**Product**

A bare hexacopter airframe for camera work: a six-rotor drone frame sold without motors, electronics or battery.

**Who needs it, and why**

Road and bridge authorities inspect structures from the air. They buy small fleets by tender, with motors and cameras under separate contracts, and their own workshops do the repairs. The frame must therefore suit several makes of motor and be easy to mend.

**Volume and cost**

- 150 frames a year
- Middle price: cost counts in the tender, but so do spares and repair time

**Flight**

- Take-off mass 4.5 kg; full thrust is twice that weight
- Bare frame no more than 1.7 kg
- No more than 1 m across without propellers
- Propellers up to 14 inches
- Outrunner motors with flat feet up to 40 mm across, M3 screws on 19 x 25 and 25 x 25 mm crosses; hover at 4,500 to 6,000 rpm
- Each motor seat level with the frame within 1 degree
- The pilot can tell the nose at a distance

**Camera**

- 1.5 kg with its gimbal, and 3 g jolts downward
- Free room below its mounting 200 mm high and 170 mm wide
- At most a fifth of the vibration at hover speed reaches it
- Shifts 40 mm fore and aft by hand, for balance
- Comes off without tools

**Electronics**

- Covered space 120 mm across and 50 mm high, with status lights visible
- Reached without tools
- A guard over it takes a 100 N push from above

**Use and repair**

- Landings at 0.5 m/s
- Sun, dust and wet grass; not flown in rain
- A damaged arm is changed with pocket tools

The designer's answer:

**What the loads are**

Full thrust is 2 x 4.5 kg x 9.81 / 6, so about 15 N upward at each motor. The camera weighs 15 N at rest and 45 N at 3 g. The hand on the guard gives 100 N. Hover at 4,500 to 6,000 rpm shakes the frame at 75 to 100 Hz, which matters more to the pictures than any of these forces.

**Where the six rotors go**

In a regular hexagon, neighbouring motors stand as far apart as each stands from the centre. A 14 inch propeller sweeps 356 mm, so a 400 mm radius leaves 44 mm between tips. At 360 mm only 4 mm would be left; going out toward the 1 m limit lengthens every arm for nothing. I set two booms 30 degrees either side of the nose, which keeps the forward view open between them. Their pods and sleeves are orange and the rest black.

The booms are 18 mm tubes of 7075-T6 with a 0.5 mm wall. Each is held at 47 and 129 mm from the centre, so thrust acts 271 mm beyond the outer clamp. The tube bends 15 x 271³ / (3 x 71,000 x 1,053) = 1.3 mm there, and flexing between the clamps adds about 0.4 mm. A 12 mm tube of the same wall would bend 3.5 times as far. At the clamp's face the stress is 15 x 266 / 117 = 34 MPa. Woven carbon would save about 80 g over six booms; I give that up for a tube that dents and bends before it splinters.

**Holding thin plates and thin tubes**

Two 1.5 mm plates, 22 mm apart, make the hub. A single plate would have to take each boom's moment in bending. Between two plates it becomes a pair of forces at the clamps: 15 x 353 / 82 = 65 N at the outer one and 50 N at the inner.

The plates are phenolic laminate. Carbon laminate is stiffer, but phenolic costs less and doesn't conduct beside bare boards. Its lobes are limp, so the screws draw both plates down at every clamp, into flanged press nuts let flush into the upper plate.

The outer clamps are split blocks. The inner ones are slit collars, each with a rib that enters an open slot in the boom's root. With the outer clamp's two screws and the collar's slit screw slack, the boom draws straight out.

**A motor seat that fits most motors**

The motor sits on a 2 mm aluminium disc with radial slots for both screw crosses. Below it, a moulded pod is fairing and upper clamp half in one, and a vented cap is the lower half. Two M3 screws from below hold cap, boom, pod and disc together.

Nuts standing on the disc would be simplest, but at 16.5 mm either side of the centre they leave only about 27 mm between their corners. I clinch the nuts flush instead, and the pod's rim leaves 43.6 mm for the foot. The motor is screwed to its disc first, and the disc is then fastened from below.

A rib and a pip set boom and pod upright, each with 0.05 mm of play at 9 mm radius. That is 0.32 degrees twice; 0.1 mm would give 0.64 twice, and miss the 1 degree. The boom's slot and hole are milled in one clamping, so that they line up. I still level the six discs on a flat jig before tightening.

**Keeping the shake out of the camera**

The camera tray slides on two 8 mm tubes through rubber grommets. A fixed plate with rows of holes would be lighter, but trimming it takes a screwdriver. The tray moves 47 mm each way. At the worst trim, 3 g gives 656 N mm in a rail, or 32 MPa.

Each rail end hangs from a plate whose tab enters a slot in a sprung acetal crossbar. A quarter-turn cam pin holds it, a rubber pad takes up the play, and a ball clicks the lever shut. Two levers free the whole rail.

The crossbars stand on four silicone cushions. Solid pucks of that size, at about 1.1 MPa x 346 mm² / 11 mm = 35 N/mm each, would put the camera at 48 Hz and pass most of the 75 Hz shake. These are hollow and grooved. With a 1.6 mm upper groove and 10 mm of height they would have an estimated 9 N/mm, but that groove would shut at 3 g with the camera at the trim's end. So the groove is 2.6 mm wide and the cushion 11 mm high. The longer neck adds 1 / (1.1 x 87) = 0.0105 mm/N, which leaves 8.2 N/mm. That gives √(32,800 / 1.5) / 2π = 24 Hz, which passes about a ninth before damping.

**Legs, guard and cover**

Fixed legs cost no motors and little mass, but they show when the camera looks sideways. Each is two bowed laminate plates 54 mm apart, with a thin curved polycarbonate web between them. They bolt to a folded channel, which hangs from the hub on four posts between the inner collars. Twin 8 mm tubes make each skid.

A clear PETG dome covers the electronics deck. Over it stands a cage of ten ribs between an aluminium ring and two star plates. Both push onto barbed pegs through grommets.

**Making 150 a year**

Pods, clamps and sleeves come to 900 or more a year each, enough for moulds; they get 0.7 to 1 degree of draft. Plates and ribs are routed, so their inside corners are round. Brackets, tray and channel are cut and folded, with 3.4 mm screw holes to absorb the folds' errors. Spacers are turned, tubes sawn, crossbars milled, and the dome formed from sheet. Screws, nuts, grommets, balls and stop pins are bought.

**Wiring and assembly**

Motor leads run down the pod's nose, and through the boom's 17 mm bore to speed controllers between the hub plates. Leads to the flight controller go up through the hub's centre and pass round the deck's rim.

The hub is built first, then booms, pods and sleeves, then legs. The isolators, rails and tray go on as one carrier, and deck, dome and cage close the top. Steel screws in metal threads get thread locker.

**Check against the brief**

- Mass: met. I budget 1,350 g; the pieces add up to an estimated 1,525 g, over my budget but under 1.7 kg.
- Width: met, 865 mm over the pods.
- Propellers: met, 44 mm between tips.
- Motors: met for 40 mm feet. A 46 mm bell needs its rim about 4 mm above the foot, or a shim.
- Full thrust: 34 MPa in the boom. The limp hub lobes, the clamps and their squeeze on the thin tube are to be tested. The arm's first mode is estimated at 34 Hz, so it is crossed at every spin-up; to be tested.
- Level seats: met at rest as delivered, set to 0.5 degrees on the jig; full thrust bends the boom's end up by about 0.5 degrees. Fitting a motor slackens its pod and loses that setting, so the workshops need a jig that levels seats with the motors on. After motor fitting or a field repair without one, the play of rib and pip allows 2 x 0.32 = 0.64 degrees; twice that play would miss, at up to 1.3 degrees. Their moulds and the boom's slot and hole have to hold close sizes for this. Whether slot and hole line up within the 0.36 degrees left is to be checked.
- Nose: met, by colour.
- Camera at 3 g: met by calculation, with 1.6 mm of cushion stroke when balanced; this counts 0.2 kg for the sprung bars, rails and tray. If the camera's weight sits at the trim's end, the near cushions take 19 N and 19 / 8.2 = 2.3 mm. That would shut a 1.6 mm groove, but the 2.6 mm one stays open. The cushions' stiffness is an estimate, to be tested; the closed stirrups hold the bar even if a groove shuts.
- Camera room: met, 228 mm high and 191 mm wide at its narrowest.
- Vibration: a ninth by calculation; to be tested.
- Trim: 47 mm of travel, met; that a hand shifts it easily isn't shown. The sliding force is an estimated 60 N, but 23 to 112 N over the grommets' tolerance; to be tested, and the tray's 11.3 mm grommet holes widened if it is too stiff.
- Camera off without tools: met, two levers.
- Electronics: met, 57 mm high at 60 mm radius, or 55 mm over the deck's inner screw heads. The cage and then the clear cover lift off by hand.
- Guard: about 29 MPa at a rib's foot if the push spreads evenly; the crown, the thin ring between its pegs, and the thin hub plate under them are to be tested.
- Landing: an estimated limit near 0.75 m/s; to be tested.
- Outdoor use: to be tested for years of sun, and for rust on the blackened steel screws in wet grass. That finish protects little, so the legs' screws should become stainless before release. Dust isn't kept out: the dome is open from below round the deck, and the deck has open slots, so the boards need closed cases.
- Arm change: met with hex keys once the camera's rail is off; without the jig, the level rests on rib and pip, as above.
- Cost: not costed. Pieces, moulds and spares have to be priced, and an arm change timed, before a tender.

One gap remains: the battery has no seat of its own. Strapped to the rails, it loads the cushions and takes up trim. It needs a seat fixed to the hub before release; the place has to be worked out, and may cost camera room or some of the 175 g left under 1.7 kg. The model doesn't have this seat yet.

design.py (build123d, millimetres) builds the pieces and their assembly, and ends with product, the parts list, where each made piece names the folder of its shop programs. Its other words: bodies: what moves as one, the first standing still; joins: how the copies of a body hold; joints: a tree, each at 0 in the pose drawn; after: joints that move first; holds_by: the pair that keeps a setting, or hand, or load; loose: taken away before the rest moves; stops: copies that meet at the end of a range; followers: pushed along until they touch; springs: their two ends; order: each copy with the way it comes from, and how far; show: about six seconds of the product at work; comes_out: pulls right out; carries: the load of its use; yearly: how many are made in a year; spec: the ratings, loads, sizes and flows of such a product; drives: what moves each axis; tools: tool points with their payload. Part 1 of 3:

FILE: design.py
"""Six-boom camera multirotor airframe, sold bare. The nose, between the orange booms, points to -x."""
import math

from build123d import *


LAMINATE = "phenolic laminate"
PLATE_T, THIN_T = 2.0, 1.5  # laminate and aluminium sheet
M3, M3_CLEAR, M3_CORE = 3.0, 3.2, 2.5
M3_WIDE, CUT_PLAY = 3.4, 0.3  # screw holes and fits in laser-cut and folded metal
NUT_AF, NUT_H, LOCK_NUT_H, WASHER_T = 5.5, 2.4, 4.0, 0.5
PRESS_NUT_D, PRESS_NUT_L, PRESS_NUT_HOLE_D = 4.55, 3.0, 4.5  # knurled barrel of a flanged press nut
PRESS_NUT_FLANGE_D, PRESS_NUT_FLANGE_T, PRESS_NUT_SEAT_D = 6.5, 0.5, 6.6
TAP_DEPTH, TAP_DRILL_DEPTH = 8.0, 9.5  # blind M3 threads in spacers
DRAFT, CORE_DRAFT = 1.0, 0.7
ROUTED_R = 1.2  # inside corners that a 2 mm router bit leaves
EDGE, LEAD_IN = 0.3, 0.5
TUBE_WALL = 0.5  # booms, rails and skids

# Booms and hub
BOOM_Z, MOTOR_R = 313.0, 400.0
BOOM_ANGLES = (150, 210, 270, 330, 30, 90)  # the first two are orange
BOOM_D = 18.0
BOOM_ROOT, BOOM_L = 41.0, 378.0
KEY_D, KEY_HOLE_D, KEY_H = 2.9, 3.0, 1.2  # a rib and a pip set a boom and its pod upright before they are clamped
HUB_R, HUB_GAP, HUB_T = 112.0, 22.0, 1.5
LOBE_ROOT, LOBE_WAIST, LOBE_CORNER, LOBE_TIP = (108.0, 21.5), (121.0, 17.5), (133.0, 19.5), 137.0
HUB_HOLES = ((94.0, 20.0, 12, 0), (69.0, 16.0, 12, 0), (115.0, 11.0, 6, 30), (51.0, 14.0, 2, 0))  # radius, diameter, count, first angle
UPPER_BORE, LOWER_BORE = 78.0, 74.0  # ways for the motor leads
TIE_HOLE, TIE_HOLE_D = (107.5, -13.5), 4.0
CLAMP_R = 129.0
INNER_CLAMP_R, COLLAR_SLIT, COLLAR_SOCKET_D = 47.0, 1.0, 4.8  # a slit collar at each boom's root
CLAMP_L, CLAMP_W, CLAMP_SCREW_Y, CLAMP_CORNER = 10.0, 35.0, 12.5, 3.5
CLAMP_SPLIT = 0.25  # the screws squeeze the boom by this gap, and then the halves' ends meet
CLAMP_KEY, CLAMP_KEY_H, CLAMP_KEY_SLOT = (7.0, 3.0), 1.2, (7.2, 3.2)  # locates a lower half on its plate
CLAMP_SOCKET_D = 4.5  # an upper half sticks on the barrels of its two nuts
NUT_SOCKET_DEPTH = 2.5  # in upper halves and collars: the barrels stay off the floor
CLAMP_CORE_Y, CLAMP_CORE, CLAMP_CORE_DEPTH = 7.0, (6.0, 2.4), 3.0
SPOOL_AT, SPOOL_D, SPOOL_WAIST, SPOOL_RIM, SPOOL_FLARE = (91.0, 17.0), 10.0, 6.0, 2.0, 3.0
LOWER_Z = BOOM_Z - HUB_GAP / 2 - HUB_T  # underside of the hub
UPPER_Z = BOOM_Z + HUB_GAP / 2
LOWER_TOP, HUB_TOP = LOWER_Z + HUB_T, UPPER_Z + HUB_T

# Sleeves
SLEEVE_L, SLEEVE_W, SLEEVE_SIDE_R, SLEEVE_RIDGE_R = 147.0, 22.6, 16.5, 4.0
SLEEVE_WALL = 1.0
SLEEVE_END_R, SLEEVE_NOSE = 10.8, 5.0
SLEEVE_KEY_D, SLEEVE_KEY_HOLE_D = 1.9, 2.2  # a pip on the outer rib keeps the sleeve in place
CATCH_PITCH, CATCH_L, CATCH_PLAY = 53.0, 17.0, 0.2
CATCH_BAR, CATCH_WINDOW, CATCH_PANEL, CATCH_GROOVE, CATCH_GROOVE_DEPTH = 1.5, 4.0, 7.0, 0.7, 0.3
TAB_INSIDE, TAB_OUTSIDE, TAB_BARB, TAB_TIP = 9.25, 10.15, 10.8, 9.95  # from the boom's axis

# Motor pods, about the point where the motor's axis meets the boom's
POD_R, POD_WALL, POD_BOTTOM, POD_SCREW_Y = 23.2, 1.4, -13.0, 16.5
POD_NOSE_X, POD_NOSE_R, POD_BLEND, POD_MOUTH_SLOPE = 20.0, 12.0, 12.0, 12.0
POD_LIP_X, POD_LIP_SLOPE, POD_LIP_STEP = 2.0, 10.0, 0.25  # the lip rises toward the nose
POD_LEDGE, POD_LEDGE_R, POD_LEDGE_T, POD_MARK = 0.6, 8.0, 1.0, (0.4, 1.0)  # the ledge and the groove on the nose
POD_SPLIT = 0.3  # the screws squeeze the boom by this gap, and then the cap seats on the pod
POD_SADDLE_WALL, POD_BRIDGE_L, POD_BOSS = 1.6, 10.0, (9.0, 7.0)
POD_NUT_D, POD_NUT_L = 4.2, 8.0
POD_SOCKET_D, POD_SOCKET_DEPTH = 4.5, 6.5  # the nuts' barrels locate the disc in the bosses
POD_WEB_T, POD_WEB_TOP, POD_PAD_X, POD_PAD = 2.2, 9.5, 17.5, (2.0, 6.0)
DISC_Z, DISC_D, DISC_BORE, DISC_VENT_D, DISC_VENT_X = 12.0, 42.4, 8.5, 8.0, 13.5
# Slots for M3 motor screws (ISO 273, fine), with button heads under the disc. The four slanted ones take the outrunners' 19 x 25 and 25 x 25 crosses.
# Nothing stands above the disc: it seats a motor's foot to 43 across, inside the lip.
SLANTED_SLOT, SLANTED_SLOT_ANGLES = (9.0, 13.5), (45, 135)  # bolt circles of 18 to 27
CROSS_SLOT = (8.0, 10.0)  # bolt circles of 16 to 20; this pair stops short to leave sheet round the clinched nuts
CAP_D, CAP_BOTTOM, CAP_VENT_X, CAP_VENT_R = 42.6, -13.5, 9.5, 16.5
CAP_T, CAP_BEAM_W, CAP_BEAM_CORE, CAP_RIB, CAP_RIB_X, CAP_RIB_H = 2.4, 6.2, (25.0, 2.4), (1.5, 19.0), 8.5, 7.0
POD_RIM_Z = DISC_Z + PLATE_T
BOOM_TIP = BOOM_ROOT + BOOM_L - MOTOR_R
SLEEVE_R = MOTOR_R - POD_R - SLEEVE_L / 2

# Deck and dome
DECK_R, DECK_T, DECK_POSTS, DECK_POST_H, DECK_BUMP_R, DECK_BLEND = 77.0, 1.0, (74.0, 20.0), 15.0, 5.5, 3.0
DECK_STUD_BOOMS = (30, 90, 210, 270)  # an inner post stands on one collar screw of each of these
DECK_EAR_AT, DECK_EAR_R, DECK_EAR_FLARE = 82.0, 5.0, 30.0
DECK_RIM_HOLE_Y, DECK_HOLE_RING, DECK_TAIL_HOLE = 12.0, (69.0, 3, 85), (42.0, 31.5)  # the ring: radius, count, first angle
DECK_SLOT_W, DECK_STRAP_Y, DECK_STRAP_L, DECK_STRAP_END = 2.0, 37.0, 45.0, 4.5  # two slots for the flight controller's strap
DECK_TEE_AT, DECK_TEE_BAR, DECK_TEE_STEM = (-66.0, -12.0), 8.0, 10.0  # a T slot and a hooked slot at the nose
DECK_HOOK_AT, DECK_HOOK_R, DECK_HOOK_LEG = (-61.0, 1.0), 4.5, 4.0
POST_D = 6.0
DECK_POST_D = 5.0
DOME_T, DOME_FLANGE_R, DOME_PEG = 0.9, 102.0, 68.8
DOME_WALL_R, DOME_FOOT_R = 92.5, 1.5
DOME_STEPS = ((89.8, 28.0), (86.2, 35.5), (81.8, 42.0))  # radius and height at each stepped ring
DOME_STEP, DOME_H = 1.2, 84.0
PEG_AF, PEG_BASE, PEG_D, PEG_HEAD_D, PEG_HEAD_H, PEG_TIP_D = 8.0, 8.0, 3.5, 4.1, 4.0, 1.0
PEG_TAP, PEG_DRILL = 5.3, 6.2
GROMMET_D, GROMMET_H, GROMMET_SEAT = 8.5, 7.0, 5.5
GROMMET_Z = HUB_TOP + PEG_BASE + GROMMET_H / 2

# Cage
RING_PEG, PEG_BUMP_R = (68.0, 87.5), 6.5
RING_IN, RING_OUT, RING_BOSS_R, RING_PAD, RING_BLEND = 105.0, 112.5, 7.5, ((108.0, 19.0), (118.0, 9.5)), 4.0
RIB_ANGLES, RIB_HEADS = (180, 252, 324, 36, 108), (1, -1, -1, 1, 1)  # and the side that each pair's screws enter from
FOOT_R, FOOT_L, FOOT_H, FOOT_PLAY, FOOT_SCREW_Z = 111.0, 12.0, 14.5, 0.2, 9.5
RIB_GAP, RIB_SCREW, RIB_FOOT_Z = 12.0, (89.5, 66.0), 3.5  # rib sizes: radius, and height over the ring
RIB_OUTER, RIB_INNER = ((116.5, RIB_FOOT_Z), (97.0, 70.0), (53.0, 108.5)), ((105.5, RIB_FOOT_Z), (87.0, 58.0), (50.0, 95.0))
RIB_CROWN_R, RIB_TOP, RIB_HEAD_H, RIB_TAB_AT, RIB_TAB_L = 37.0, 112.0, 12.0, 26.0, 7.0
RIB_END = 13.0  # the heads carry the star plates inboard of their slots
STAR_R, STAR_ARM_W, STAR_WAIST, STAR_SLOT_AT, STAR_SLOT = 35.0, 20.0, 28.5, 23.5, (11.0, 3.0)
SPACER_D, STAR_SPACER_D, CAP_POST_D, CAP_POST_H = 5.0, 9.0, 5.5, 3.0
SLOT_PLAY = 0.1
RING_TOP = GROMMET_Z + THIN_T / 2

# Isolators, drawn for the rear and turned for the front
BRACKET_BACK, BRACKET_FRONT, BRACKET_Y, BRACKET_H = 69.0, 105.0, 80.0, 26.0
STIRRUP_IN, STIRRUP_CORNER, STIRRUP_TIP, STIRRUP_SHOULDER, STIRRUP_POST = 48.0, 99.0, 117.0, 39.0, (108.5, 53.0)
STIRRUP_WINDOW = ((71.0, -8.0), (71.0, -18.0), (55.0, -18.0))
BRACKET_WINDOWS, BRACKET_WINDOW = (-34.0, 0.0, 34.0), (18.0, 22.0)
BRACKET_EYE_D = 18.0  # lightens the top plate over each cushion
CUSHION_AT, CUSHION_H, CUSHION_D, CUSHION_TOP_D, CUSHION_TOP_RIB = (90.0, 65.0), 11.0, 21.0, 18.5, 2.5
CUSHION_GROOVES = ((3.0, 1.0, 18.0), (7.5, 2.6, 13.2))  # height, width, diameter at the root
CUSHION_NECK, CUSHION_BUTTON, CUSHION_BUTTON_T, CUSHION_NUB_D, CUSHION_NUB_H = 14.0, 19.0, 1.5, 1.5, 0.8
CUSHION_STEM, CUSHION_HEAD, CUSHION_HEAD_T = 13.0, 15.0, 1.2  # the head only keeps the ear seated; the closed stirrup keeps the bar captive
CUSHION_BORE, CUSHION_BELLY, CUSHION_BELLY_Z = 8.0, 12.0, (0.5, 1.5, 4.5, 5.5)
BAR_W, BAR_L, BAR_H, BAR_EAR_Y, BAR_EAR_T, BAR_CORNER = 23.0, 92.0, 24.0, 79.0, 7.0, 4.0
BAR_NOTCHES, BAR_NOTCH_DEPTH, BAR_NOTCH_R = ((0.0, 20.0), (-23.0, 16.0), (23.0, 16.0)), 1.0, 2.0  # middle and width, in the outer lower edge
BAR_SLOT_X, BAR_SLOT_W, BAR_SLOT_DEPTH, BAR_SAW_D, BAR_SAW_RUN = 7.5, 1.7, 20.0, 63.0, 8.0  # a sawn slot with closed ends
BAR_MOUTH_W, BAR_MOUTH_L, BAR_MOUTH_ANGLE = 5.3, 62.0, 60.0  # its V lead-in
BAR_EAR_FLOOR, BAR_POCKET_R, BAR_KEY_WAY_D = 2.5, 3.5, 6.0  # a key reaches the bracket screws through the pockets' floors
BAR_POCKETS = (((-2.75, 27.75), (14.5, 33.5), 22.5), ((0.0, 36.5), (20.0, 16.0), 14.0),
               ((0.0, 60.5), (20.0, 28.0), BAR_EAR_T - BAR_EAR_FLOOR), ((-2.75, 7.5), (14.5, 22.0), 4.0))  # place, size, depth
PAD_Y, PAD, PAD_T, PAD_FIT, PAD_POCKET_DEPTH, PAD_SQUEEZE = 39.5, (10.0, 4.0), 4.0, 0.2, 2.6, 0.8  # 60 Shore A, about 23 N as squeezed
LATCH_Z, LATCH_NOTCH_W, LATCH_NOTCH_DEPTH = 12.0, 8.0, 1.5
PIN_D, PIN_FLATS, PIN_FLAT_L, PIN_STUD, PIN_PLAY, PIN_END_PLAY = 6.0, 3.6, 2.8, 6.0, 0.1, 0.2
PIN_RELIEF, PIN_RELIEF_D, PIN_CAM_T, PIN_CAM_W = 1.0, 2.3, 1.8, 2.3
LEVER_L, LEVER_W, LEVER_HUB_R, LEVER_T = 20.0, 7.0, 5.5, 3.0
LEVER_QUADRANT_R, DETENT_AT, DETENT_HOLE_D = 11.0, 7.5, 2.5  # a ball clicks into the lever at shut and at open
BALL_D, BALL_BORE, BALL_BORE_DEPTH = 4.0, 4.1, 13.5
SPRING_D, SPRING_WIRE, SPRING_COILS, SPRING_FREE, SPRING_L = 3.8, 0.6, 9, 13.5, 10.5  # 11 N as fitted
STOP_D, STOP_HOLE_D, STOP_L, STOP_AT = 3.0, 2.95, 10.0, 8.0
POST_L = BRACKET_H - 2 * PLATE_T
STIRRUP_Z = LOWER_Z - BRACKET_H + PLATE_T  # where the cushions stand
BAR_Z = STIRRUP_Z + CUSHION_H + BAR_EAR_T - BAR_H
HANGER_X = CUSHION_AT[0] + BAR_SLOT_X

# Gear rail and payload tray
RAIL_Y, RAIL_Z, RAIL_L, TUBE_D = 43.0, 241.0, 204.0, 8.0
PLUG_L, GLUE_PLAY = 8.0, 0.2
PLUG_D = TUBE_D - 2 * TUBE_WALL - GLUE_PLAY
RAIL_GROMMET_D, RAIL_GROMMET_H, RAIL_GROMMET_SEAT = 15.0, 6.0, 11.0
RAIL_GROMMET_BORE, TRAY_GROMMET_HOLE = 7.5, 11.3  # the rails stretch the grommets: fast in the hangers, they slide under a hand in the tray's wider holes
HANGER_LOBE_R, HANGER_TOP_Y, HANGER_WAIST, HANGER_HOLE_AT, HANGER_HOLE_D = 10.0, 45.5, 49.5, (26.0, 16.0), 15.0
HANGER_TAB_PLAY, HANGER_THROAT_H, HANGER_FLARE, HANGER_TAB_HOLE_AT, HANGER_TAB_HOLE_D = 0.5, 4.0, 35.0, (15.0, 36.5), 12.0
TIE_R, TIE_W = 10.5, 17.0
TRAY_L, TRAY_DROP, TRAY_LOBE_R, TRAY_WALL_H = 90.0, 13.0, 8.5, 13.0
TRAY_BORE, TRAY_HOLE_AT, TRAY_HOLE_D, TRAY_VENT = 19.0, 31.0, 15.0, (17.0, 33.0, 13.0)
TRAY_SCREWS = ((19.0, 38.0), (19.0, 47.0))
TRAY_TRAVEL = HANGER_X - (TRAY_L - THIN_T) / 2 - RAIL_GROMMET_H

# Legs and skids: sizes across the frame and over the floor
LEG_GAP, CHANNEL_PLAY = 54.0, 0.2
CHANNEL_POSTS = (22.5, 39.0)  # between the inner clamps, which share a landing between both hub plates
CHANNEL_H, CHANNEL_TOP_Y, CHANNEL_LOW_Y = 26.0, 87.0, 58.0
CHANNEL_HOLES = (((20.5, 36.0, 51.0), 11.5, 10.0), ((28.0, 43.5), 20.0, 4.5))  # places, depth under the top, diameter
CHANNEL_WINDOW, CHANNEL_KEY_WAY, CHANNEL_KEY_WAY_AT = (48.0, 56.0, 8.0), (32.0, 30.0, 6.0), 47.0  # a key reaches the hub screws through the key ways
CHANNEL_END_HOLE = (75.0, 12.0)
LEG_CENTRE, LEG_INNER_R, LEG_ROOT_Y, LEG_HEAD_TOP = (-3.0, 75.0), 182.0, 1.0, 275.0
LEG_BACK = ((84.0, LEG_HEAD_TOP), (107.5, 257.0), (103.5, 254.0), (155.0, 209.0), (158.0, 213.5))
LEG_BELLY, LEG_TOE = (203.0, 81.0), (190.0, 8.0)
LEG_RELIEF_R = 12.0  # about each rail, for the sprung tray's stroke
CHANNEL_SCREWS = ((8.5, 263.5), (61.0, 263.5))
LEG_SCREWS = ((94.0, 251.0), (153.0, 197.0), (181.0, 141.0), (191.0, 79.5))
WEB_R, WEB_T, WEB_FROM, WEB_TO = 187.5, 0.5, -16.3, 69.0
WEB_TAB_FIRST, WEB_TAB_PITCH, WEB_TABS, WEB_TAB_L, WEB_SLOT = -14.0, 12.4, 7, 7.0, (8.2, 1.0)
LEG_SPACER_D, LEG_SPACER_WAIST, LEG_SPACER_END = 6.0, 5.0, 10.0
ROOT_SPACER_D, ROOT_SPACER_END, SPIGOT_D, SPIGOT_L, SPIGOT_HOLE_D = 7.0, 7.0, 4.8, 1.8, 4.9  # spigots keep these spacers in the leg until it is bolted on
SKID_Y, SKID_Z, SKID_PITCH, SKID_L, SKID_SCREW_Z = 178.0, 6.2, 10.0, 318.0, 17.5
SADDLE_R, SADDLE_IN, SADDLE_OUT, SADDLE_LUG_R, SADDLE_LUG_T = 5.6, 4.0, 14.0, 4.8, 4.0
SKID_CAP_L, SKID_CAP_R, SKID_CAP_MOUTH_R, SKID_CAP_RIDGE_W, SKID_CAP_BORE = 19.0, 5.8, 4.8, 2.4, 7.6
CHANNEL_TOP = LOWER_Z - POST_L
LEG_X = LEG_GAP / 2 + PLATE_T  # outer face of a leg plate

BASE = (Align.CENTER, Align.CENTER, Align.MIN)
SIDES = (1, -1)


def polar(radius, angle, centre=(0.0, 0.0)):
    return (centre[0] + radius * math.cos(math.radians(angle)), centre[1] + radius * math.sin(math.radians(angle)))


def four(x, y):
    """A place and its mirror images about both axes."""
    return [(a * x, b * y) for a in SIDES for b in SIDES]


def eight(x, y):
    return four(x, y) + four(y, x)


def corners(sketch, places, within=0.05):
    """The sketch's vertices that lie at these places."""
    return [v for v in sketch.vertices() if any(math.dist((v.X, v.Y), p) < within for p in places)]


def at_radius(sketch, radius):
    """The sketch's corners on a circle about its origin."""
    return [v for v in sketch.vertices() if abs(math.hypot(v.X, v.Y) - radius) < 1e-3 and abs(v.Y) > 1e-3]


def lean(height, angle=DRAFT):
    return height * math.tan(math.radians(angle))


def core_pin(diameter, tip_z, root_z):
    """What a tapered pin of the mould leaves: a hole of this diameter at its tip."""
    with BuildPart() as pin:
        with BuildSketch(Plane.XZ):
            Polygon((0, tip_z), (diameter / 2, tip_z), (diameter / 2 + lean(abs(root_z - tip_z), CORE_DRAFT), root_z), (0, root_z), align=None)
        revolve(axis=Axis.Z)
    return pin.part


# Hub

def hub_sketch(bore, bumps=()):
    """What both hub plates share: six lobes and their holes. Those over the channel posts let a key through the upper plate."""
    with BuildSketch() as lobe:
        with BuildLine():
            side = [LOBE_ROOT, LOBE_WAIST, LOBE_CORNER]
            Polyline(*[(x, -y) for x, y in side[::-1]], *side)
            ThreePointArc(LOBE_CORNER, (LOBE_TIP, 0), (LOBE_CORNER[0], -LOBE_CORNER[1]))
        make_face()
        fillet(corners(lobe, four(*LOBE_CORNER)), 3)
        fillet(corners(lobe, four(*LOBE_WAIST)), 12)
    with BuildSketch() as plate:
        Circle(HUB_R)
        with PolarLocations(0, len(BOOM_ANGLES), BOOM_ANGLES[0]):
            add(lobe.sketch)
        if bumps:
            with Locations(*bumps):
                Circle(PEG_BUMP_R)
        fillet(at_radius(plate, HUB_R), 4)
        Circle(bore / 2, mode=Mode.SUBTRACT)
        for radius, diameter, count, first in HUB_HOLES:
            with PolarLocations(radius, count, first):
                Circle(diameter / 2, mode=Mode.SUBTRACT)
        with Locations(*four(*SPOOL_AT), *four(*CHANNEL_POSTS)):
            Circle(M3_CLEAR / 2, mode=Mode.SUBTRACT)
    return plate.sketch


CLAMP_PLACES = [(r, 0) for r in (CLAMP_R, INNER_CLAMP_R)]
CLAMP_HOLES = [(r, s * CLAMP_SCREW_Y) for r, _ in CLAMP_PLACES for s in SIDES]


def make_lower_plate():
    with BuildPart() as plate:
        extrude(hub_sketch(LOWER_BORE), HUB_T)
        with BuildSketch():
            with PolarLocations(0, len(BOOM_ANGLES), BOOM_ANGLES[0]):
                with Locations(*CLAMP_HOLES):
                    Circle(M3_CLEAR / 2)
                with Locations(*CLAMP_PLACES):
                    SlotOverall(*CLAMP_KEY_SLOT, rotation=90)
        extrude(amount=HUB_T, mode=Mode.SUBTRACT)
        with Locations(*four(*STIRRUP_POST)):
            Hole(PRESS_NUT_HOLE_D / 2)
    return plate.part


def make_upper_plate():
    with BuildPart() as plate:
        extrude(hub_sketch(UPPER_BORE, four(*RING_PEG)), HUB_T)
        with Locations(*four(*RING_PEG), *four(DOME_PEG, DOME_PEG), *eight(*DECK_POSTS)):
            Hole(M3_CLEAR / 2)
        with PolarLocations(0, len(BOOM_ANGLES), BOOM_ANGLES[0]):
            with Locations(TIE_HOLE):
                Hole(TIE_HOLE_D / 2)
            with Locations(*[(*p, HUB_T) for p in CLAMP_HOLES]):
                CounterBoreHole(PRESS_NUT_HOLE_D / 2, PRESS_NUT_SEAT_D / 2, PRESS_NUT_FLANGE_T)
    return plate.part


def key_sketch(x):
    """Root of a pip that hangs from the crown of a boom's seat."""
    with BuildSketch(Plane.XY.offset(BOOM_D / 2 + 0.2)) as root:
        with Locations((x, 0)):
            Circle(KEY_D / 2)
    return root.sketch


def boom_seat():
    """The boom's room in a clamp, with a lead-in at each mouth."""
    side = [(CLAMP_L / 2 - LEAD_IN, BOOM_D / 2), (CLAMP_L / 2 + LEAD_IN, BOOM_D / 2 + 2 * LEAD_IN), (BOOM_L, BOOM_D / 2 + 2 * LEAD_IN), (BOOM_L, 0)]
    with BuildPart() as seat:
        with BuildSketch():
            Polygon(*side[::-1], *[(-x, r) for x, r in side], align=None)
        revolve(axis=Axis.X)
    return seat.part


CLAMP_BACK = Plane.XY.offset(HUB_GAP / 2)


def clamp_half(gap=CLAMP_SPLIT):
    """Half a boom clamp about the boom's axis, x. Its back bears on the hub plate all round both screws."""
    seat, pin = boom_seat(), core_pin(M3_CLEAR, gap / 2, HUB_GAP / 2)
    with BuildPart() as half:
        with BuildSketch(Plane.XY.offset(gap / 2)):
            RectangleRounded(CLAMP_L, CLAMP_W, CLAMP_CORNER)
        extrude(amount=(HUB_GAP - gap) / 2, taper=DRAFT)
        add(seat, mode=Mode.SUBTRACT)
        with GridLocations(0, 2 * CLAMP_SCREW_Y, 1, 2):
            add(pin, mode=Mode.SUBTRACT)
        with BuildSketch(CLAMP_BACK):
            with GridLocations(0, 2 * CLAMP_CORE_Y, 1, 2):
                SlotOverall(*CLAMP_CORE)
        extrude(amount=-CLAMP_CORE_DEPTH, taper=DRAFT, mode=Mode.SUBTRACT)
    return half.part


def plate_key():
    """The key on a clamp's back, which enters a slot of the lower plate."""
    with BuildPart() as key:
        with BuildSketch(CLAMP_BACK):
            SlotOverall(*CLAMP_KEY, rotation=90)
        extrude(amount=CLAMP_KEY_H, taper=DRAFT)
        chamfer(key.edges().group_by(Axis.Z)[-1], EDGE)
    return key.part


def make_clamp():
    """Lower half of the outer clamp, keyed into the lower plate."""
    with BuildPart() as clamp:
        add(clamp_half())
        add(plate_key())
    return clamp.part


def make_clamp_cap():
    """Upper half of the outer clamp. The nuts draw the upper plate onto its back."""
    with BuildPart() as cap:
        add(clamp_half())
        with Locations(CLAMP_BACK):
            with GridLocations(0, 2 * CLAMP_SCREW_Y, 1, 2):
                CounterSinkHole(CLAMP_SOCKET_D / 2, CLAMP_SOCKET_D / 2 + EDGE, NUT_SOCKET_DEPTH, 90)
    return cap.part


def make_inner_clamp():
    """Slit collar round a boom's root. The screw at +y crosses the slit and draws it shut; the one at -y holds both hub plates on the solid side."""
    key, rib_l = plate_key(), CLAMP_L / 2 - LEAD_IN - KEY_D / 2
    with BuildPart() as collar:
        add(clamp_half(0))
        mirror(about=Plane.XY)
        Box(2 * CLAMP_L, CLAMP_W, COLLAR_SLIT, align=(Align.CENTER, Align.MIN, Align.CENTER), mode=Mode.SUBTRACT)
        add(key, rotation=(180, 0, 0))
        with BuildSketch(Plane.XY.offset(KEY_H - BOOM_D / 2)):
            with Locations((-rib_l / 2, 0)):
                SlotCenterToCenter(rib_l, KEY_D)
        extrude(amount=-KEY_H - 0.2)
        with Locations(CLAMP_BACK):
            with GridLocations(0, 2 * CLAMP_SCREW_Y, 1, 2):
                CounterSinkHole(COLLAR_SOCKET_D / 2, COLLAR_SOCKET_D / 2 + LEAD_IN, NUT_SOCKET_DEPTH, 90)
    return collar.part


def tube(diameter, bore, length):
    with BuildPart() as piece:
        Cylinder(diameter / 2, length, align=BASE)
        Hole(bore / 2)
    return piece.part


KEY_FROM_END = INNER_CLAMP_R - BOOM_ROOT
BOOM_HOLES = ((SLEEVE_R + CATCH_PITCH / 2 - BOOM_ROOT, SLEEVE_KEY_HOLE_D), (BOOM_L - KEY_FROM_END, KEY_HOLE_D))


def make_boom():
    """The open slot in its root slides over the collar's rib, so a boom draws out once its clamp screws are slack."""
    with BuildPart() as boom:
        add(tube(BOOM_D, BOOM_D - 2 * TUBE_WALL, BOOM_L))
        for z, diameter in BOOM_HOLES:
            with Locations(Plane.XZ * Pos(0, z)):
                Cylinder(diameter / 2, BOOM_D + 1, mode=Mode.SUBTRACT)
        with BuildSketch(Plane.XZ):
            SlotCenterToCenter(2 * KEY_FROM_END, KEY_HOLE_D, rotation=90)
        extrude(amount=BOOM_D, mode=Mode.SUBTRACT)
    return boom.part


def blind_thread(depth, drilled):
    """Half section of a tapped M3 hole that enters at y = 0 and ends in the drill's point."""
    point = M3_CORE / 2 / math.tan(math.radians(59))
    return [(M3 / 2, 0), (M3 / 2, depth), (M3_CORE / 2, depth), (M3_CORE / 2, drilled), (0, drilled + point)]


BLIND, TAPPED_THROUGH = blind_thread(TAP_DEPTH, TAP_DRILL_DEPTH), [(M3 / 2, 0)]
DRILLED_THROUGH = BLIND[:3]


def spacer(half, length, hole=BLIND):
    """A turned spacer, tapped M3 at both ends. half and hole: its outline and its bore, from one end toward the middle."""
    (radius, _), rest = half[0], half[1:]
    side = [(radius - EDGE, 0), (radius, EDGE), *rest]
    lower = hole[::-1] + side
    with BuildPart() as piece:
        with BuildSketch(Plane.XZ):
            Polygon(*lower, *[(r, length - z) for r, z in lower[::-1]], align=None)
        revolve(axis=Axis.Z)
    return piece.part


SPOOL_SIDE = [(SPOOL_D / 2, 0), (SPOOL_D / 2, SPOOL_RIM), (SPOOL_WAIST / 2, SPOOL_RIM + SPOOL_FLARE)]
LEG_SPACER_SIDE = [(LEG_SPACER_D / 2, 0), (LEG_SPACER_D / 2, LEG_SPACER_END), (LEG_SPACER_WAIST / 2, LEG_SPACER_END + 2)]
ROOT_SPACER_L = LEG_GAP + 2 * SPIGOT_L
ROOT_SPACER_SIDE = [(SPIGOT_D / 2, 0), (SPIGOT_D / 2, SPIGOT_L), (ROOT_SPACER_D / 2, SPIGOT_L), (ROOT_SPACER_D / 2, ROOT_SPACER_END), (LEG_SPACER_WAIST / 2, ROOT_SPACER_END + 2)]


def make_spool():
    return spacer(SPOOL_SIDE, HUB_GAP)


def make_leg_spacer():
    return spacer(LEG_SPACER_SIDE, LEG_GAP, DRILLED_THROUGH)


def make_root_spacer():
    return spacer(ROOT_SPACER_SIDE, ROOT_SPACER_L, DRILLED_THROUGH)


def make_stirrup_post():
    return tube(POST_D, M3_CLEAR, POST_L)


def make_post():
    return spacer([(POST_D / 2, 0)], POST_L)


def make_deck_post():
    return spacer([(DECK_POST_D / 2, 0)], DECK_POST_H, TAPPED_THROUGH)


# Sleeves and pods

def sleeve_body(inset):
    """The sleeve's streamlined body with its coned ends, less inset all round."""
    offset_y, end = SLEEVE_SIDE_R - SLEEVE_W / 2, SLEEVE_L / 2 - inset
    with BuildPart() as body:
        with BuildSketch(Plane.YZ) as lens:
            with Locations((offset_y, 0)):
                Circle(SLEEVE_SIDE_R - inset)
            with Locations((-offset_y, 0)):
                Circle(SLEEVE_SIDE_R - inset, mode=Mode.INTERSECT)
            fillet([v for v in lens.vertices() if abs(v.X) < 1e-3], SLEEVE_RIDGE_R - inset)
        extrude(amount=SLEEVE_L / 2, both=True)
        with BuildSketch():
            rim, flare = SLEEVE_END_R - inset / 2, 2 * SLEEVE_NOSE
            Polygon((-end, 0), (end, 0), (end, rim), (end - flare, rim + flare), (flare - end, rim + flare), (-end, rim), align=None)
        revolve(axis=Axis.X, mode=Mode.INTERSECT)
    return body.part


def sleeve_side(end):
    """Side view of a half, whose ends lean in from the seam."""
    height = SLEEVE_SIDE_R
    with BuildSketch(Plane.XZ) as side:
        Polygon((-end, 0), (end, 0), (end - lean(height), height), (lean(height) - end, height), align=None)
    return side.sketch


def sleeve_room():
    """The hollow of a sleeve half: between its end walls and ribs, and along the boom."""
    height, rib, pip = SLEEVE_SIDE_R, SLEEVE_WALL / 2, core_pin(SLEEVE_KEY_D, BOOM_D / 2 - KEY_H, SLEEVE_SIDE_R)
    with BuildPart() as room:
        add(sleeve_body(SLEEVE_WALL))
        extrude(sleeve_side(SLEEVE_L / 2 - SLEEVE_WALL), SLEEVE_W, both=True, mode=Mode.INTERSECT)
        with BuildSketch(Plane.XZ):
            with GridLocations(CATCH_PITCH, 0, 2, 1):
                Polygon((-rib, 0), (rib, 0), (rib + lean(height), height), (-rib - lean(height), height), align=None)
        extrude(amount=SLEEVE_W, both=True, mode=Mode.SUBTRACT)
        Cylinder(BOOM_D / 2, 2 * SLEEVE_L, rotation=(0, 90, 0))
        with Locations((CATCH_PITCH / 2, 0)):
            add(pip, mode=Mode.SUBTRACT)
    return room.part


def sleeve_half(tabs, windows):
    """Half a sleeve above its seam. Barbed tabs reach under the seam into the other half's windows."""
    catch = -CATCH_BAR - CATCH_PLAY
    tip = CATCH_PLAY - CATCH_BAR - CATCH_WINDOW
    with BuildPart() as grooves:
        with BuildSketch(Plane.XZ):
            with Locations(*[(x, 0) for x in tabs]):
                Rectangle(CATCH_L, 2 * CATCH_PANEL)
                Rectangle(CATCH_L - 2 * CATCH_GROOVE, 2 * (CATCH_PANEL - CATCH_GROOVE), mode=Mode.SUBTRACT)
        extrude(amount=SLEEVE_W, both=True)
        add(sleeve_body(CATCH_GROOVE_DEPTH), mode=Mode.SUBTRACT)
    with BuildPart() as tab:
        with BuildSketch(Plane.YZ):
            Polygon((TAB_INSIDE, tip), (TAB_TIP, tip), (TAB_BARB, catch - 0.5), (TAB_BARB, catch), (TAB_OUTSIDE, catch), (TAB_OUTSIDE, 0),
                    (TAB_BARB, 0), (TAB_BARB, CATCH_BAR), (TAB_INSIDE, CATCH_PANEL), (TAB_INSIDE - lean(CATCH_PANEL - tip, CORE_DRAFT), CATCH_PANEL), align=None)
        extrude(amount=CATCH_L / 2 - CATCH_PLAY, both=True)
        with BuildSketch(Plane.XZ):
            foot, head = CATCH_L / 2 - 2 * CATCH_PLAY - lean(CATCH_PANEL - tip), CATCH_L / 2 - 2 * CATCH_PLAY
            Polygon((-foot, tip), (foot, tip), (head, CATCH_PANEL), (-head, CATCH_PANEL), align=None)
        extrude(amount=SLEEVE_W, both=True, mode=Mode.INTERSECT)
        mirror(about=Plane.XZ)
    with BuildPart() as half:
        add(sleeve_body(0))
        extrude(sleeve_side(SLEEVE_L / 2), SLEEVE_W, both=True, mode=Mode.INTERSECT)
        add(sleeve_room(), mode=Mode.SUBTRACT)
        with Locations(*[(x, 0) for x in tabs]):
            add(tab.part)
        add(grooves.part, mode=Mode.SUBTRACT)
        with Locations(*[(x, 0, CATCH_BAR) for x in windows]):
            Box(CATCH_L, 2 * SLEEVE_W, CATCH_WINDOW, align=BASE, mode=Mode.SUBTRACT)
    return half.part


END_CATCHES, MID_CATCH = (-CATCH_PITCH, CATCH_PITCH), (0.0,)


def make_sleeve_top():
    return sleeve_half(END_CATCHES, MID_CATCH)


def make_sleeve_bottom():
    return sleeve_half(MID_CATCH, END_CATCHES)


def pod_sketch(inset, height):
    """The pod's outline, a circle with a nose duct for the motor leads."""
    with BuildSketch(Plane.XY.offset(height)) as outline:
        Circle(POD_R - inset)
        with Locations((POD_NOSE_X, 0)):
            Circle(POD_NOSE_R - inset)
        fillet([v for v in outline.vertices() if abs(v.Y) > 1], POD_BLEND + inset)
    return outline.sketch


def pod_well(height):
    """What is open from above, up to this height, less the saddle over the boom, its webs, and the bosses and pads that the disc lies on."""
    split_z, crown = POD_SPLIT / 2, BOOM_D / 2 + POD_SADDLE_WALL
    with BuildPart() as saddle:
        with BuildSketch(Plane.XZ):
            Polygon((-POD_R, split_z), (BOOM_TIP, split_z), (BOOM_TIP - lean(crown), crown + 1), (-POD_R, crown + 1), align=None)
        extrude(amount=POD_R, both=True)
        Cylinder(crown, 2 * POD_R, rotation=(0, 90, 0), mode=Mode.INTERSECT)
        for length, top in ((POD_BRIDGE_L, split_z + POD_SADDLE_WALL), (POD_WEB_T, POD_WEB_TOP)):
            with BuildSketch(Plane.XY.offset(split_z)):
                Rectangle(length, 2 * POD_R)
            extrude(amount=top - split_z, taper=DRAFT)
        with BuildSketch(Plane.XY.offset(split_z)):
            with GridLocations(0, 2 * POD_SCREW_Y, 1, 2):
                SlotOverall(*[size + 2 * lean(DISC_Z) for size in POD_BOSS])
            with GridLocations(2 * POD_PAD_X, 0, 2, 1):
                Rectangle(*POD_PAD)
        extrude(amount=DISC_Z - split_z, taper=DRAFT)
    pin, socket = core_pin(M3_CLEAR, split_z, DISC_Z), core_pin(POD_SOCKET_D, DISC_Z - POD_SOCKET_DEPTH, DISC_Z)
    with BuildPart() as well:
        extrude(pod_sketch(POD_WALL - lean(height - POD_RIM_Z, CORE_DRAFT), height), split_z - height, taper=CORE_DRAFT)
        add(saddle.part, mode=Mode.SUBTRACT)
        with GridLocations(0, 2 * POD_SCREW_Y, 1, 2):
            add(pin)
            add(socket)
            with Locations((0, 0, DISC_Z - LEAD_IN)):
                Cone(POD_SOCKET_D / 2, POD_SOCKET_D / 2 + EDGE, LEAD_IN, align=BASE)
    return well.part


def pod_room():
    """What is open from below: the skirt's inside, the boom's seat and the notch that it enters by."""
    height = POD_SPLIT / 2 - POD_BOTTOM
    with BuildPart() as room:
        extrude(pod_sketch(POD_WALL + lean(POD_RIM_Z - POD_SPLIT / 2 - height, CORE_DRAFT), POD_BOTTOM), height, taper=CORE_DRAFT)
        with BuildSketch(Plane.YZ.offset(BOOM_TIP)):
            Circle(BOOM_D / 2)
            mouth = BOOM_D / 2 + lean(-POD_BOTTOM)
            Polygon((-mouth, POD_BOTTOM), (mouth, POD_BOTTOM), (BOOM_D / 2, 0), (-BOOM_D / 2, 0), align=None)
        extrude(amount=-2 * POD_R)
        extrude(key_sketch(BOOM_TIP - KEY_FROM_END), -KEY_H - 0.2, taper=DRAFT, mode=Mode.SUBTRACT)
    return room.part


def ramp(x, z, slope):
    """A plane through this place that rises toward the pod's nose."""
    return Plane((x, 0, z), z_dir=Vector(0, 0, 1).rotate(Axis.Y, -slope))


def make_pod():
    """Motor fairing and upper half of the motor clamp in one. Two screws from below, at 0.25 N m, draw cap, boom, pod and disc together."""
    nose = POD_NOSE_X + POD_NOSE_R
    lip_h = lean(nose, POD_LIP_SLOPE)
    with BuildPart() as lip:
        extrude(pod_sketch(POD_LIP_STEP, POD_RIM_Z), lip_h, taper=DRAFT)
        split(bisect_by=ramp(POD_LIP_X, POD_RIM_Z, POD_LIP_SLOPE), keep=Keep.BOTTOM)
        with BuildSketch(Plane.XY.offset(POD_RIM_Z + lip_h)):
            with Locations((nose - POD_LIP_STEP, 0)):
                Rectangle(2 * POD_MARK[0], POD_MARK[1])
        extrude(amount=2 * POD_LEDGE_T - lip_h, taper=DRAFT, mode=Mode.SUBTRACT)
    with BuildPart() as pod:
        extrude(pod_sketch(0, POD_RIM_Z), POD_BOTTOM - POD_RIM_Z, taper=CORE_DRAFT)
        split(bisect_by=ramp(POD_NOSE_X, POD_BOTTOM, POD_MOUTH_SLOPE), keep=Keep.TOP)
        with BuildSketch(Plane.XY.offset(POD_RIM_Z)):
            with Locations((nose + POD_LEDGE - POD_LEDGE_R, 0)):
                Circle(POD_LEDGE_R)
        extrude(amount=-POD_LEDGE_T, taper=DRAFT)
        add(lip.part)
        add(pod_well(POD_RIM_Z + lip_h), mode=Mode.SUBTRACT)
        add(pod_room(), mode=Mode.SUBTRACT)
    return pod.part


def make_pod_cap():
    """Vented floor of the pod. A cored beam from bolt to bolt and two ribs make it the lower half of the motor clamp."""
    floor, pin = CAP_BOTTOM + CAP_T, core_pin(M3_CLEAR, CAP_BOTTOM, 0)
    height = -POD_SPLIT / 2 - floor
    with BuildPart() as cap:
        with BuildSketch(Plane.XY.offset(CAP_BOTTOM)):
            Circle(CAP_D / 2)
        extrude(amount=CAP_T, taper=DRAFT)
        with BuildSketch(Plane.XY.offset(CAP_BOTTOM)) as vents:
            Circle(CAP_VENT_R)
            Rectangle(2 * CAP_VENT_X, CAP_D, mode=Mode.SUBTRACT)
            fillet(vents.vertices().filter_by(lambda v: abs(v.Y) > 1), 2)
        extrude(amount=CAP_T, mode=Mode.SUBTRACT)
        with BuildSketch(Plane.XY.offset(floor)):
            SlotCenterToCenter(2 * POD_SCREW_Y, CAP_BEAM_W, rotation=90)
        extrude(amount=height, taper=CORE_DRAFT)
        with BuildSketch(Plane.XY.offset(floor)):
            with GridLocations(2 * CAP_RIB_X, 0, 2, 1):
                Rectangle(*CAP_RIB)
        extrude(amount=CAP_RIB_H, taper=CORE_DRAFT)
        with BuildSketch(Plane.XY.offset(floor + height)):
            SlotOverall(*CAP_BEAM_CORE, rotation=90)
        extrude(amount=CAP_T / 2 - height, taper=CORE_DRAFT, mode=Mode.SUBTRACT)
        Cylinder(BOOM_D / 2, CAP_D, rotation=(0, 90, 0), mode=Mode.SUBTRACT)
        with GridLocations(0, 2 * POD_SCREW_Y, 1, 2):
            add(pin, mode=Mode.SUBTRACT)
    return cap.part


def make_motor_disc(nut_hole=POD_NUT_D):
    with BuildPart() as disc:
        with BuildSketch():
            Circle(DISC_D / 2)
            Circle(DISC_BORE / 2, mode=Mode.SUBTRACT)
            with PolarLocations(DISC_VENT_X, 2):
                Circle(DISC_VENT_D / 2, mode=Mode.SUBTRACT)
            for (inner, outer), angles in ((SLANTED_SLOT, SLANTED_SLOT_ANGLES), (CROSS_SLOT, (90,))):
                for angle in angles:
                    with PolarLocations((inner + outer) / 2, 2, angle):
                        SlotCenterToCenter(outer - inner, M3_CLEAR, mode=Mode.SUBTRACT)
            with GridLocations(0, 2 * POD_SCREW_Y, 1, 2):
                Circle(nut_hole / 2, mode=Mode.SUBTRACT)
        extrude(amount=PLATE_T)
    return disc.part


# Deck, dome and cage

DECK_STUDS = [polar(CLAMP_SCREW_Y, angle - 90, polar(INNER_CLAMP_R, angle)) for angle in DECK_STUD_BOOMS]


def make_deck():
    """Plate for the flight electronics. Leads come up between its rim and the dome."""
    rim_x, rim_y = DECK_POSTS
    with BuildSketch() as ear:
        flank = polar(DECK_EAR_R, 90 - DECK_EAR_FLARE, (DECK_EAR_AT, 0))
        side = [flank, polar(3 * DECK_EAR_R, 180 - DECK_EAR_FLARE, flank)]
        with BuildLine():
            Polyline(*side, *[(x, -y) for x, y in side[::-1]])
            ThreePointArc(flank, (DECK_EAR_AT + DECK_EAR_R, 0), (flank[0], -flank[1]))
        make_face()
    with BuildSketch() as bumps:
        with Locations((rim_x, -rim_y)):
            Circle(DECK_BUMP_R)
        with Locations((rim_x, (rim_y + DECK_RIM_HOLE_Y) / 2)):
            SlotCenterToCenter(rim_y - DECK_RIM_HOLE_Y, 2 * DECK_BUMP_R, rotation=90)
    with BuildLine() as hook:
        bow = CenterArc(DECK_HOOK_AT, DECK_HOOK_R, 90, 180)
        PolarLine(bow @ 1, DECK_HOOK_LEG, 0)
    with BuildPart() as deck:
        with BuildSketch() as outline:
            Circle(DECK_R)
            with PolarLocations(0, 4):
                add(bumps.sketch)
            with PolarLocations(0, 4, 45):
                add(ear.sketch)
            fillet(at_radius(outline, DECK_R), DECK_BLEND)
        extrude(amount=DECK_T)
        with BuildSketch():
            with GridLocations(0, 2 * DECK_STRAP_Y, 1, 2):
                Rectangle(DECK_STRAP_L, DECK_SLOT_W)
            with GridLocations(DECK_STRAP_L, 2 * DECK_STRAP_Y, 2, 2):
                SlotOverall(DECK_STRAP_END, DECK_SLOT_W, rotation=90)
            with Locations(DECK_TEE_AT):
                SlotCenterToCenter(DECK_TEE_BAR, DECK_SLOT_W, rotation=90)
                with Locations((DECK_TEE_STEM / 2, 0)):
                    SlotCenterToCenter(DECK_TEE_STEM, DECK_SLOT_W)
            SlotArc(hook.wire(), DECK_SLOT_W)
        extrude(amount=DECK_T, mode=Mode.SUBTRACT)
        with Locations(*eight(*DECK_POSTS), *DECK_STUDS, *[(DECK_TAIL_HOLE[0], s * DECK_TAIL_HOLE[1]) for s in SIDES]):
            Hole(M3_CLEAR / 2)
        with PolarLocations(0, 4):
            with Locations((rim_x, DECK_RIM_HOLE_Y), polar(DECK_EAR_AT, 45)):
                Hole(M3_CLEAR / 2)
        with PolarLocations(*DECK_HOLE_RING):
            Hole(M3_CLEAR / 2)
    return deck.part

def dome_body(inset, flange_r=DOME_FLANGE_R):
    """The dome as a solid on its flange's underside, less inset: wall, three stepped rings and a spherical crown."""
    rim = DOME_T - inset
    with BuildPart() as body:
        with BuildSketch(Plane.XZ) as profile:
            with BuildLine():
                rings = [p for r, z in DOME_STEPS for p in ((r - inset, z - inset * 0.6), (r - DOME_STEP - inset * 0.8, z + DOME_STEP / 2 - inset * 0.8))]
                Polyline((0, DOME_H - inset), (0, -1), (flange_r, -1), (flange_r, rim), (DOME_WALL_R - inset, rim))
                ThreePointArc((DOME_WALL_R - inset, rim), (DOME_WALL_R - 0.9 - inset, DOME_STEPS[0][1] / 2), rings[0])
                Polyline(*rings)
                TangentArc((0, DOME_H - inset), rings[-1], tangent=(1, 0))
            make_face()
            fillet(corners(profile, [(DOME_WALL_R - inset, rim)]), DOME_FOOT_R - DOME_T + inset)
        revolve(axis=Axis.Z)
    return body.part


def make_dome():
    with BuildPart() as dome:
        add(dome_body(0))
        add(dome_body(DOME_T, DOME_FLANGE_R + 1), mode=Mode.SUBTRACT)
        with Locations(*four(DOME_PEG, DOME_PEG)):
            Cylinder(GROMMET_SEAT / 2, 2 * DOME_T, mode=Mode.SUBTRACT)
    return dome.part


PEG_NECK = PEG_BASE + GROMMET_H
PEG_SIDE = [(PEG_D / 2, PEG_BASE), (PEG_D / 2, PEG_NECK), (PEG_HEAD_D / 2, PEG_NECK + 0.8), (PEG_HEAD_D / 2, PEG_NECK + 1.4), (PEG_TIP_D / 2, PEG_NECK + PEG_HEAD_H)]


def make_peg():
    """A barbed peg that a rubber grommet is pushed over."""
    with BuildPart() as peg:
        with BuildSketch():
            RegularPolygon(PEG_AF / 2, 6, major_radius=False)
        extrude(amount=PEG_BASE)
        with BuildSketch(Plane.XZ):
            Polygon((0, PEG_BASE), *PEG_SIDE, (0, PEG_NECK + PEG_HEAD_H), align=None)
        revolve(axis=Axis.Z)
        with BuildSketch(Plane.XZ):
            Polygon((0, 0), *blind_thread(PEG_TAP, PEG_DRILL), align=None)
        revolve(axis=Axis.Z, mode=Mode.SUBTRACT)
    return peg.part


def make_cage_ring():
    with BuildPart() as ring:
        with BuildSketch(mode=Mode.PRIVATE) as pad:
            Polygon(*[(x, -y) for x, y in RING_PAD], *RING_PAD[::-1], align=None)
            fillet(corners(pad, four(*RING_PAD[1])), RING_BLEND)
        with BuildSketch() as outline:
            Circle(RING_OUT)
            with PolarLocations(0, len(RIB_ANGLES), RIB_ANGLES[0]):
                add(pad.sketch)
            Circle(RING_IN, mode=Mode.SUBTRACT)
            with Locations(*four(*RING_PEG)):
                Circle(RING_BOSS_R)
            fillet(at_radius(outline, RING_OUT) + at_radius(outline, RING_IN), RING_BLEND)
        extrude(amount=THIN_T)
        with Locations(*four(*RING_PEG)):
            Hole(GROMMET_SEAT / 2)
        with PolarLocations(FOOT_R, len(RIB_ANGLES), RIB_ANGLES[0]):
            Hole(M3_WIDE / 2)
    return ring.part


def u_sketch(width, height, thickness):
    """Section of a folded channel that stands on its web, with bends of one thickness inside."""
    with BuildSketch(Plane.XZ) as section:
        with Locations((0, height)):
            RectangleRounded(width, 2 * height, 2 * thickness)
            RectangleRounded(width - 2 * thickness, 2 * (height - thickness), thickness, mode=Mode.SUBTRACT)
        Rectangle(width, 2 * height, mode=Mode.INTERSECT)
    return section.sketch


FOOT_W = RIB_GAP + 4 * THIN_T + 2 * FOOT_PLAY


def make_rib_foot():
    with BuildPart() as foot:
        extrude(u_sketch(FOOT_W, FOOT_H, THIN_T), FOOT_L / 2, both=True)
        fillet(foot.edges().filter_by(Axis.X).group_by(Axis.Z)[-1], 2)
        Hole(M3_WIDE / 2)
        with Locations(Plane.YZ * Pos(0, FOOT_SCREW_Z)):
            Hole(M3_WIDE / 2)
    return foot.part


def make_rib():
    """One cage rib: x from the frame's axis, y over the ring. Its head steps in between both star plates, which its tabs enter."""
    under = RIB_TOP - RIB_HEAD_H
    head = [(RIB_CROWN_R, RIB_TOP + THIN_T), (RIB_CROWN_R, RIB_TOP), (RIB_END, RIB_TOP), (RIB_END, under), (RIB_CROWN_R, under), (RIB_CROWN_R, under - THIN_T)]
    with BuildPart() as rib:
        with BuildSketch() as outline:
            with BuildLine():
                ThreePointArc(*RIB_OUTER)
                TangentArc(head[0], RIB_OUTER[2], tangent=(1, 0))
                Polyline(*head)
                TangentArc(head[-1], RIB_INNER[2], tangent=(1, 0))
                ThreePointArc(*RIB_INNER)
                Line(RIB_INNER[0], RIB_OUTER[0])
            make_face()
            fillet(corners(outline, (head[1], head[-2])), ROUTED_R)
            with Locations((RIB_TAB_AT, RIB_TOP - RIB_HEAD_H / 2)):
                with GridLocations(RIB_TAB_L + 2 * ROUTED_R, RIB_HEAD_H, 2, 2):
                    Circle(ROUTED_R, mode=Mode.SUBTRACT)
                Rectangle(RIB_TAB_L, RIB_HEAD_H + 2 * THIN_T)
            with Locations(RIB_SCREW, (FOOT_R, FOOT_SCREW_Z)):
                Circle(M3_CLEAR / 2, mode=Mode.SUBTRACT)
        extrude(amount=THIN_T)
    return rib.part


def make_star_plate():
    pitch = 360 / len(RIB_ANGLES)
    half_arm, corner_r = math.degrees(math.atan2(STAR_ARM_W / 2, STAR_R)), math.hypot(STAR_R, STAR_ARM_W / 2)
    with BuildPart() as star:
        with BuildSketch():
            with BuildLine():
                for angle in RIB_ANGLES:
                    Line(polar(corner_r, angle - half_arm), polar(corner_r, angle + half_arm))
                    ThreePointArc(polar(corner_r, angle + half_arm), polar(STAR_WAIST, angle + pitch / 2), polar(corner_r, angle + pitch - half_arm))
            make_face()
            with PolarLocations(STAR_SLOT_AT, len(RIB_ANGLES), RIB_ANGLES[0]):
                SlotOverall(*STAR_SLOT, mode=Mode.SUBTRACT)
            with PolarLocations(RIB_TAB_AT, len(RIB_ANGLES), RIB_ANGLES[0]):
                with GridLocations(0, RIB_GAP + THIN_T, 1, 2):
                    SlotCenterToCenter(RIB_TAB_L, THIN_T + 2 * SLOT_PLAY, mode=Mode.SUBTRACT)
            Circle(M3_CLEAR / 2, mode=Mode.SUBTRACT)
        extrude(amount=THIN_T)
    return star.part


def make_rib_spacer():
    return tube(SPACER_D, M3_CLEAR, RIB_GAP)


def make_star_spacer():
    return tube(STAR_SPACER_D, M3_CLEAR, RIB_HEAD_H)


def make_cap_post():
    return tube(CAP_POST_D, M3_CLEAR, CAP_POST_H)


# Isolators and gear rail

def make_bracket():
    """Folded isolator bracket, hanging from z = 0: a top plate with a stirrup under each end."""
    bend_x, bend = BRACKET_BACK + 2 * PLATE_T, 2 * PLATE_T
    tip = (STIRRUP_TIP, STIRRUP_IN)
    with BuildPart() as bracket:
        with BuildSketch(Plane.XZ):
            with Locations((STIRRUP_TIP, -BRACKET_H / 2)):
                RectangleRounded(2 * (STIRRUP_TIP - BRACKET_BACK), BRACKET_H, bend)
                RectangleRounded(2 * (STIRRUP_TIP - BRACKET_BACK - PLATE_T), BRACKET_H - 2 * PLATE_T, PLATE_T, mode=Mode.SUBTRACT)
        extrude(amount=BRACKET_Y, both=True)
        with BuildSketch() as plan:
            side = [(BRACKET_BACK, BRACKET_Y), (STIRRUP_CORNER, BRACKET_Y), tip, (BRACKET_FRONT, STIRRUP_IN)]
            Polygon(*[(x, -y) for x, y in side], *side[::-1], align=None)
            fillet(corners(plan, four(*tip) + four(STIRRUP_CORNER, BRACKET_Y)), 3)
            fillet(corners(plan, four(BRACKET_FRONT, STIRRUP_IN)), 2)
        extrude(amount=-BRACKET_H, mode=Mode.INTERSECT)
        with BuildSketch(Plane.YZ):
            side = [(STIRRUP_IN, -BRACKET_H), (STIRRUP_IN, bend - BRACKET_H), (STIRRUP_SHOULDER, -bend), (STIRRUP_SHOULDER, -PLATE_T)]
            Polygon(*side, *[(-y, z) for y, z in side[::-1]], align=None)
        extrude(amount=STIRRUP_TIP, mode=Mode.SUBTRACT)
        with Locations((BRACKET_BACK, 0)):
            Box(2 * (bend_x - BRACKET_BACK + PLATE_T), 2 * STIRRUP_SHOULDER, 2 * bend, mode=Mode.SUBTRACT)
        with BuildSketch(Plane.YZ) as windows:
            Polygon(*STIRRUP_WINDOW[::-1], align=None)
            fillet(windows.vertices(), 1)
            mirror(about=Plane.YZ)
        extrude(amount=bend_x, mode=Mode.SUBTRACT)
        with BuildSketch():
            with Locations(*[(CUSHION_AT[0], y) for y in BRACKET_WINDOWS]):
                RectangleRounded(*BRACKET_WINDOW, 3)
            with Locations(*[(CUSHION_AT[0], s * CUSHION_AT[1]) for s in SIDES]):
                Circle(BRACKET_EYE_D / 2)
            with Locations(*[(SPOOL_AT[0], s * SPOOL_AT[1]) for s in SIDES]):
                Circle(M3_WIDE / 2)
            with Locations(*[(STIRRUP_POST[0], s * STIRRUP_POST[1]) for s in SIDES]):
                Circle((PRESS_NUT_HOLE_D + CUT_PLAY) / 2)  # the nuts' barrels locate the bracket
        extrude(amount=-PLATE_T, mode=Mode.SUBTRACT)
        with Locations(*[(STIRRUP_POST[0], s * STIRRUP_POST[1]) for s in SIDES]):
            Hole(M3_WIDE / 2)
        with Locations(*[(CUSHION_AT[0], s * CUSHION_AT[1], -BRACKET_H) for s in SIDES]):
            Cylinder(CUSHION_NECK / 2, PLATE_T, align=BASE, mode=Mode.SUBTRACT)
    return bracket.part


def cushion_room(top):
    """The cushion's hollow, from its button up to this height."""
    side = zip((CUSHION_BORE / 2, CUSHION_BELLY / 2, CUSHION_BELLY / 2, CUSHION_BORE / 2), CUSHION_BELLY_Z)
    with BuildPart() as room:
        with BuildSketch(Plane.XZ) as profile:
            Polygon((0, -PLATE_T), (CUSHION_BORE / 2, -PLATE_T), *side, (CUSHION_BORE / 2, top), (0, top), align=None)
            fillet([v for v in profile.vertices() if 0 < v.Y < CUSHION_H], 0.5)
        revolve(axis=Axis.Z)
    return room.part


def make_cushion():
    """Bellows of 30 Shore A silicone, 8.2 N/mm, standing on z = 0: four carry the payload at 24 Hz, and to 5 g before a groove shuts, or 3.4 g at the trim's end.
    It buttons into the stirrup and the crossbar's ear."""
    foot, ear = -PLATE_T - CUSHION_BUTTON_T, CUSHION_H + BAR_EAR_FLOOR
    top, room = ear + CUSHION_HEAD_T, cushion_room(2 * CUSHION_H)
    with BuildPart() as cushion:
        with BuildSketch(Plane.XZ):
            Polygon((0, foot - CUSHION_NUB_H), (CUSHION_NUB_D / 2, foot - CUSHION_NUB_H), (CUSHION_NUB_D / 2, foot),
                    (CUSHION_BUTTON / 2 - 1, foot), (CUSHION_BUTTON / 2, foot + 1), (CUSHION_BUTTON / 2, -PLATE_T), (CUSHION_NECK / 2, -PLATE_T),
                    (CUSHION_NECK / 2, 0), (CUSHION_D / 2, 0), (CUSHION_D / 2, CUSHION_H / 2), (CUSHION_TOP_D / 2, CUSHION_H - CUSHION_TOP_RIB), (CUSHION_TOP_D / 2, CUSHION_H),
                    (CUSHION_STEM / 2, CUSHION_H), (CUSHION_STEM / 2, ear), (CUSHION_HEAD / 2, ear), (CUSHION_HEAD / 2, ear + 0.4), (CUSHION_STEM / 2, top), (0, top), align=None)
            for height, width, root in CUSHION_GROOVES:
                with Locations((CUSHION_D / 2, height)):
                    SlotOverall(CUSHION_D - root, width, mode=Mode.SUBTRACT)
        revolve(axis=Axis.Z)
        add(room, mode=Mode.SUBTRACT)
    return cushion.part


STOP_PLACES = [(x, (LEVER_W + STOP_D) / 2) for x in (-STOP_AT, STOP_AT)]  # from the latch's axis: shut and open
DETENT_PLACE = (0.0, -DETENT_AT)
BAR_MOUTH_DEPTH = BAR_MOUTH_W / 2 / math.tan(math.radians(BAR_MOUTH_ANGLE / 2))
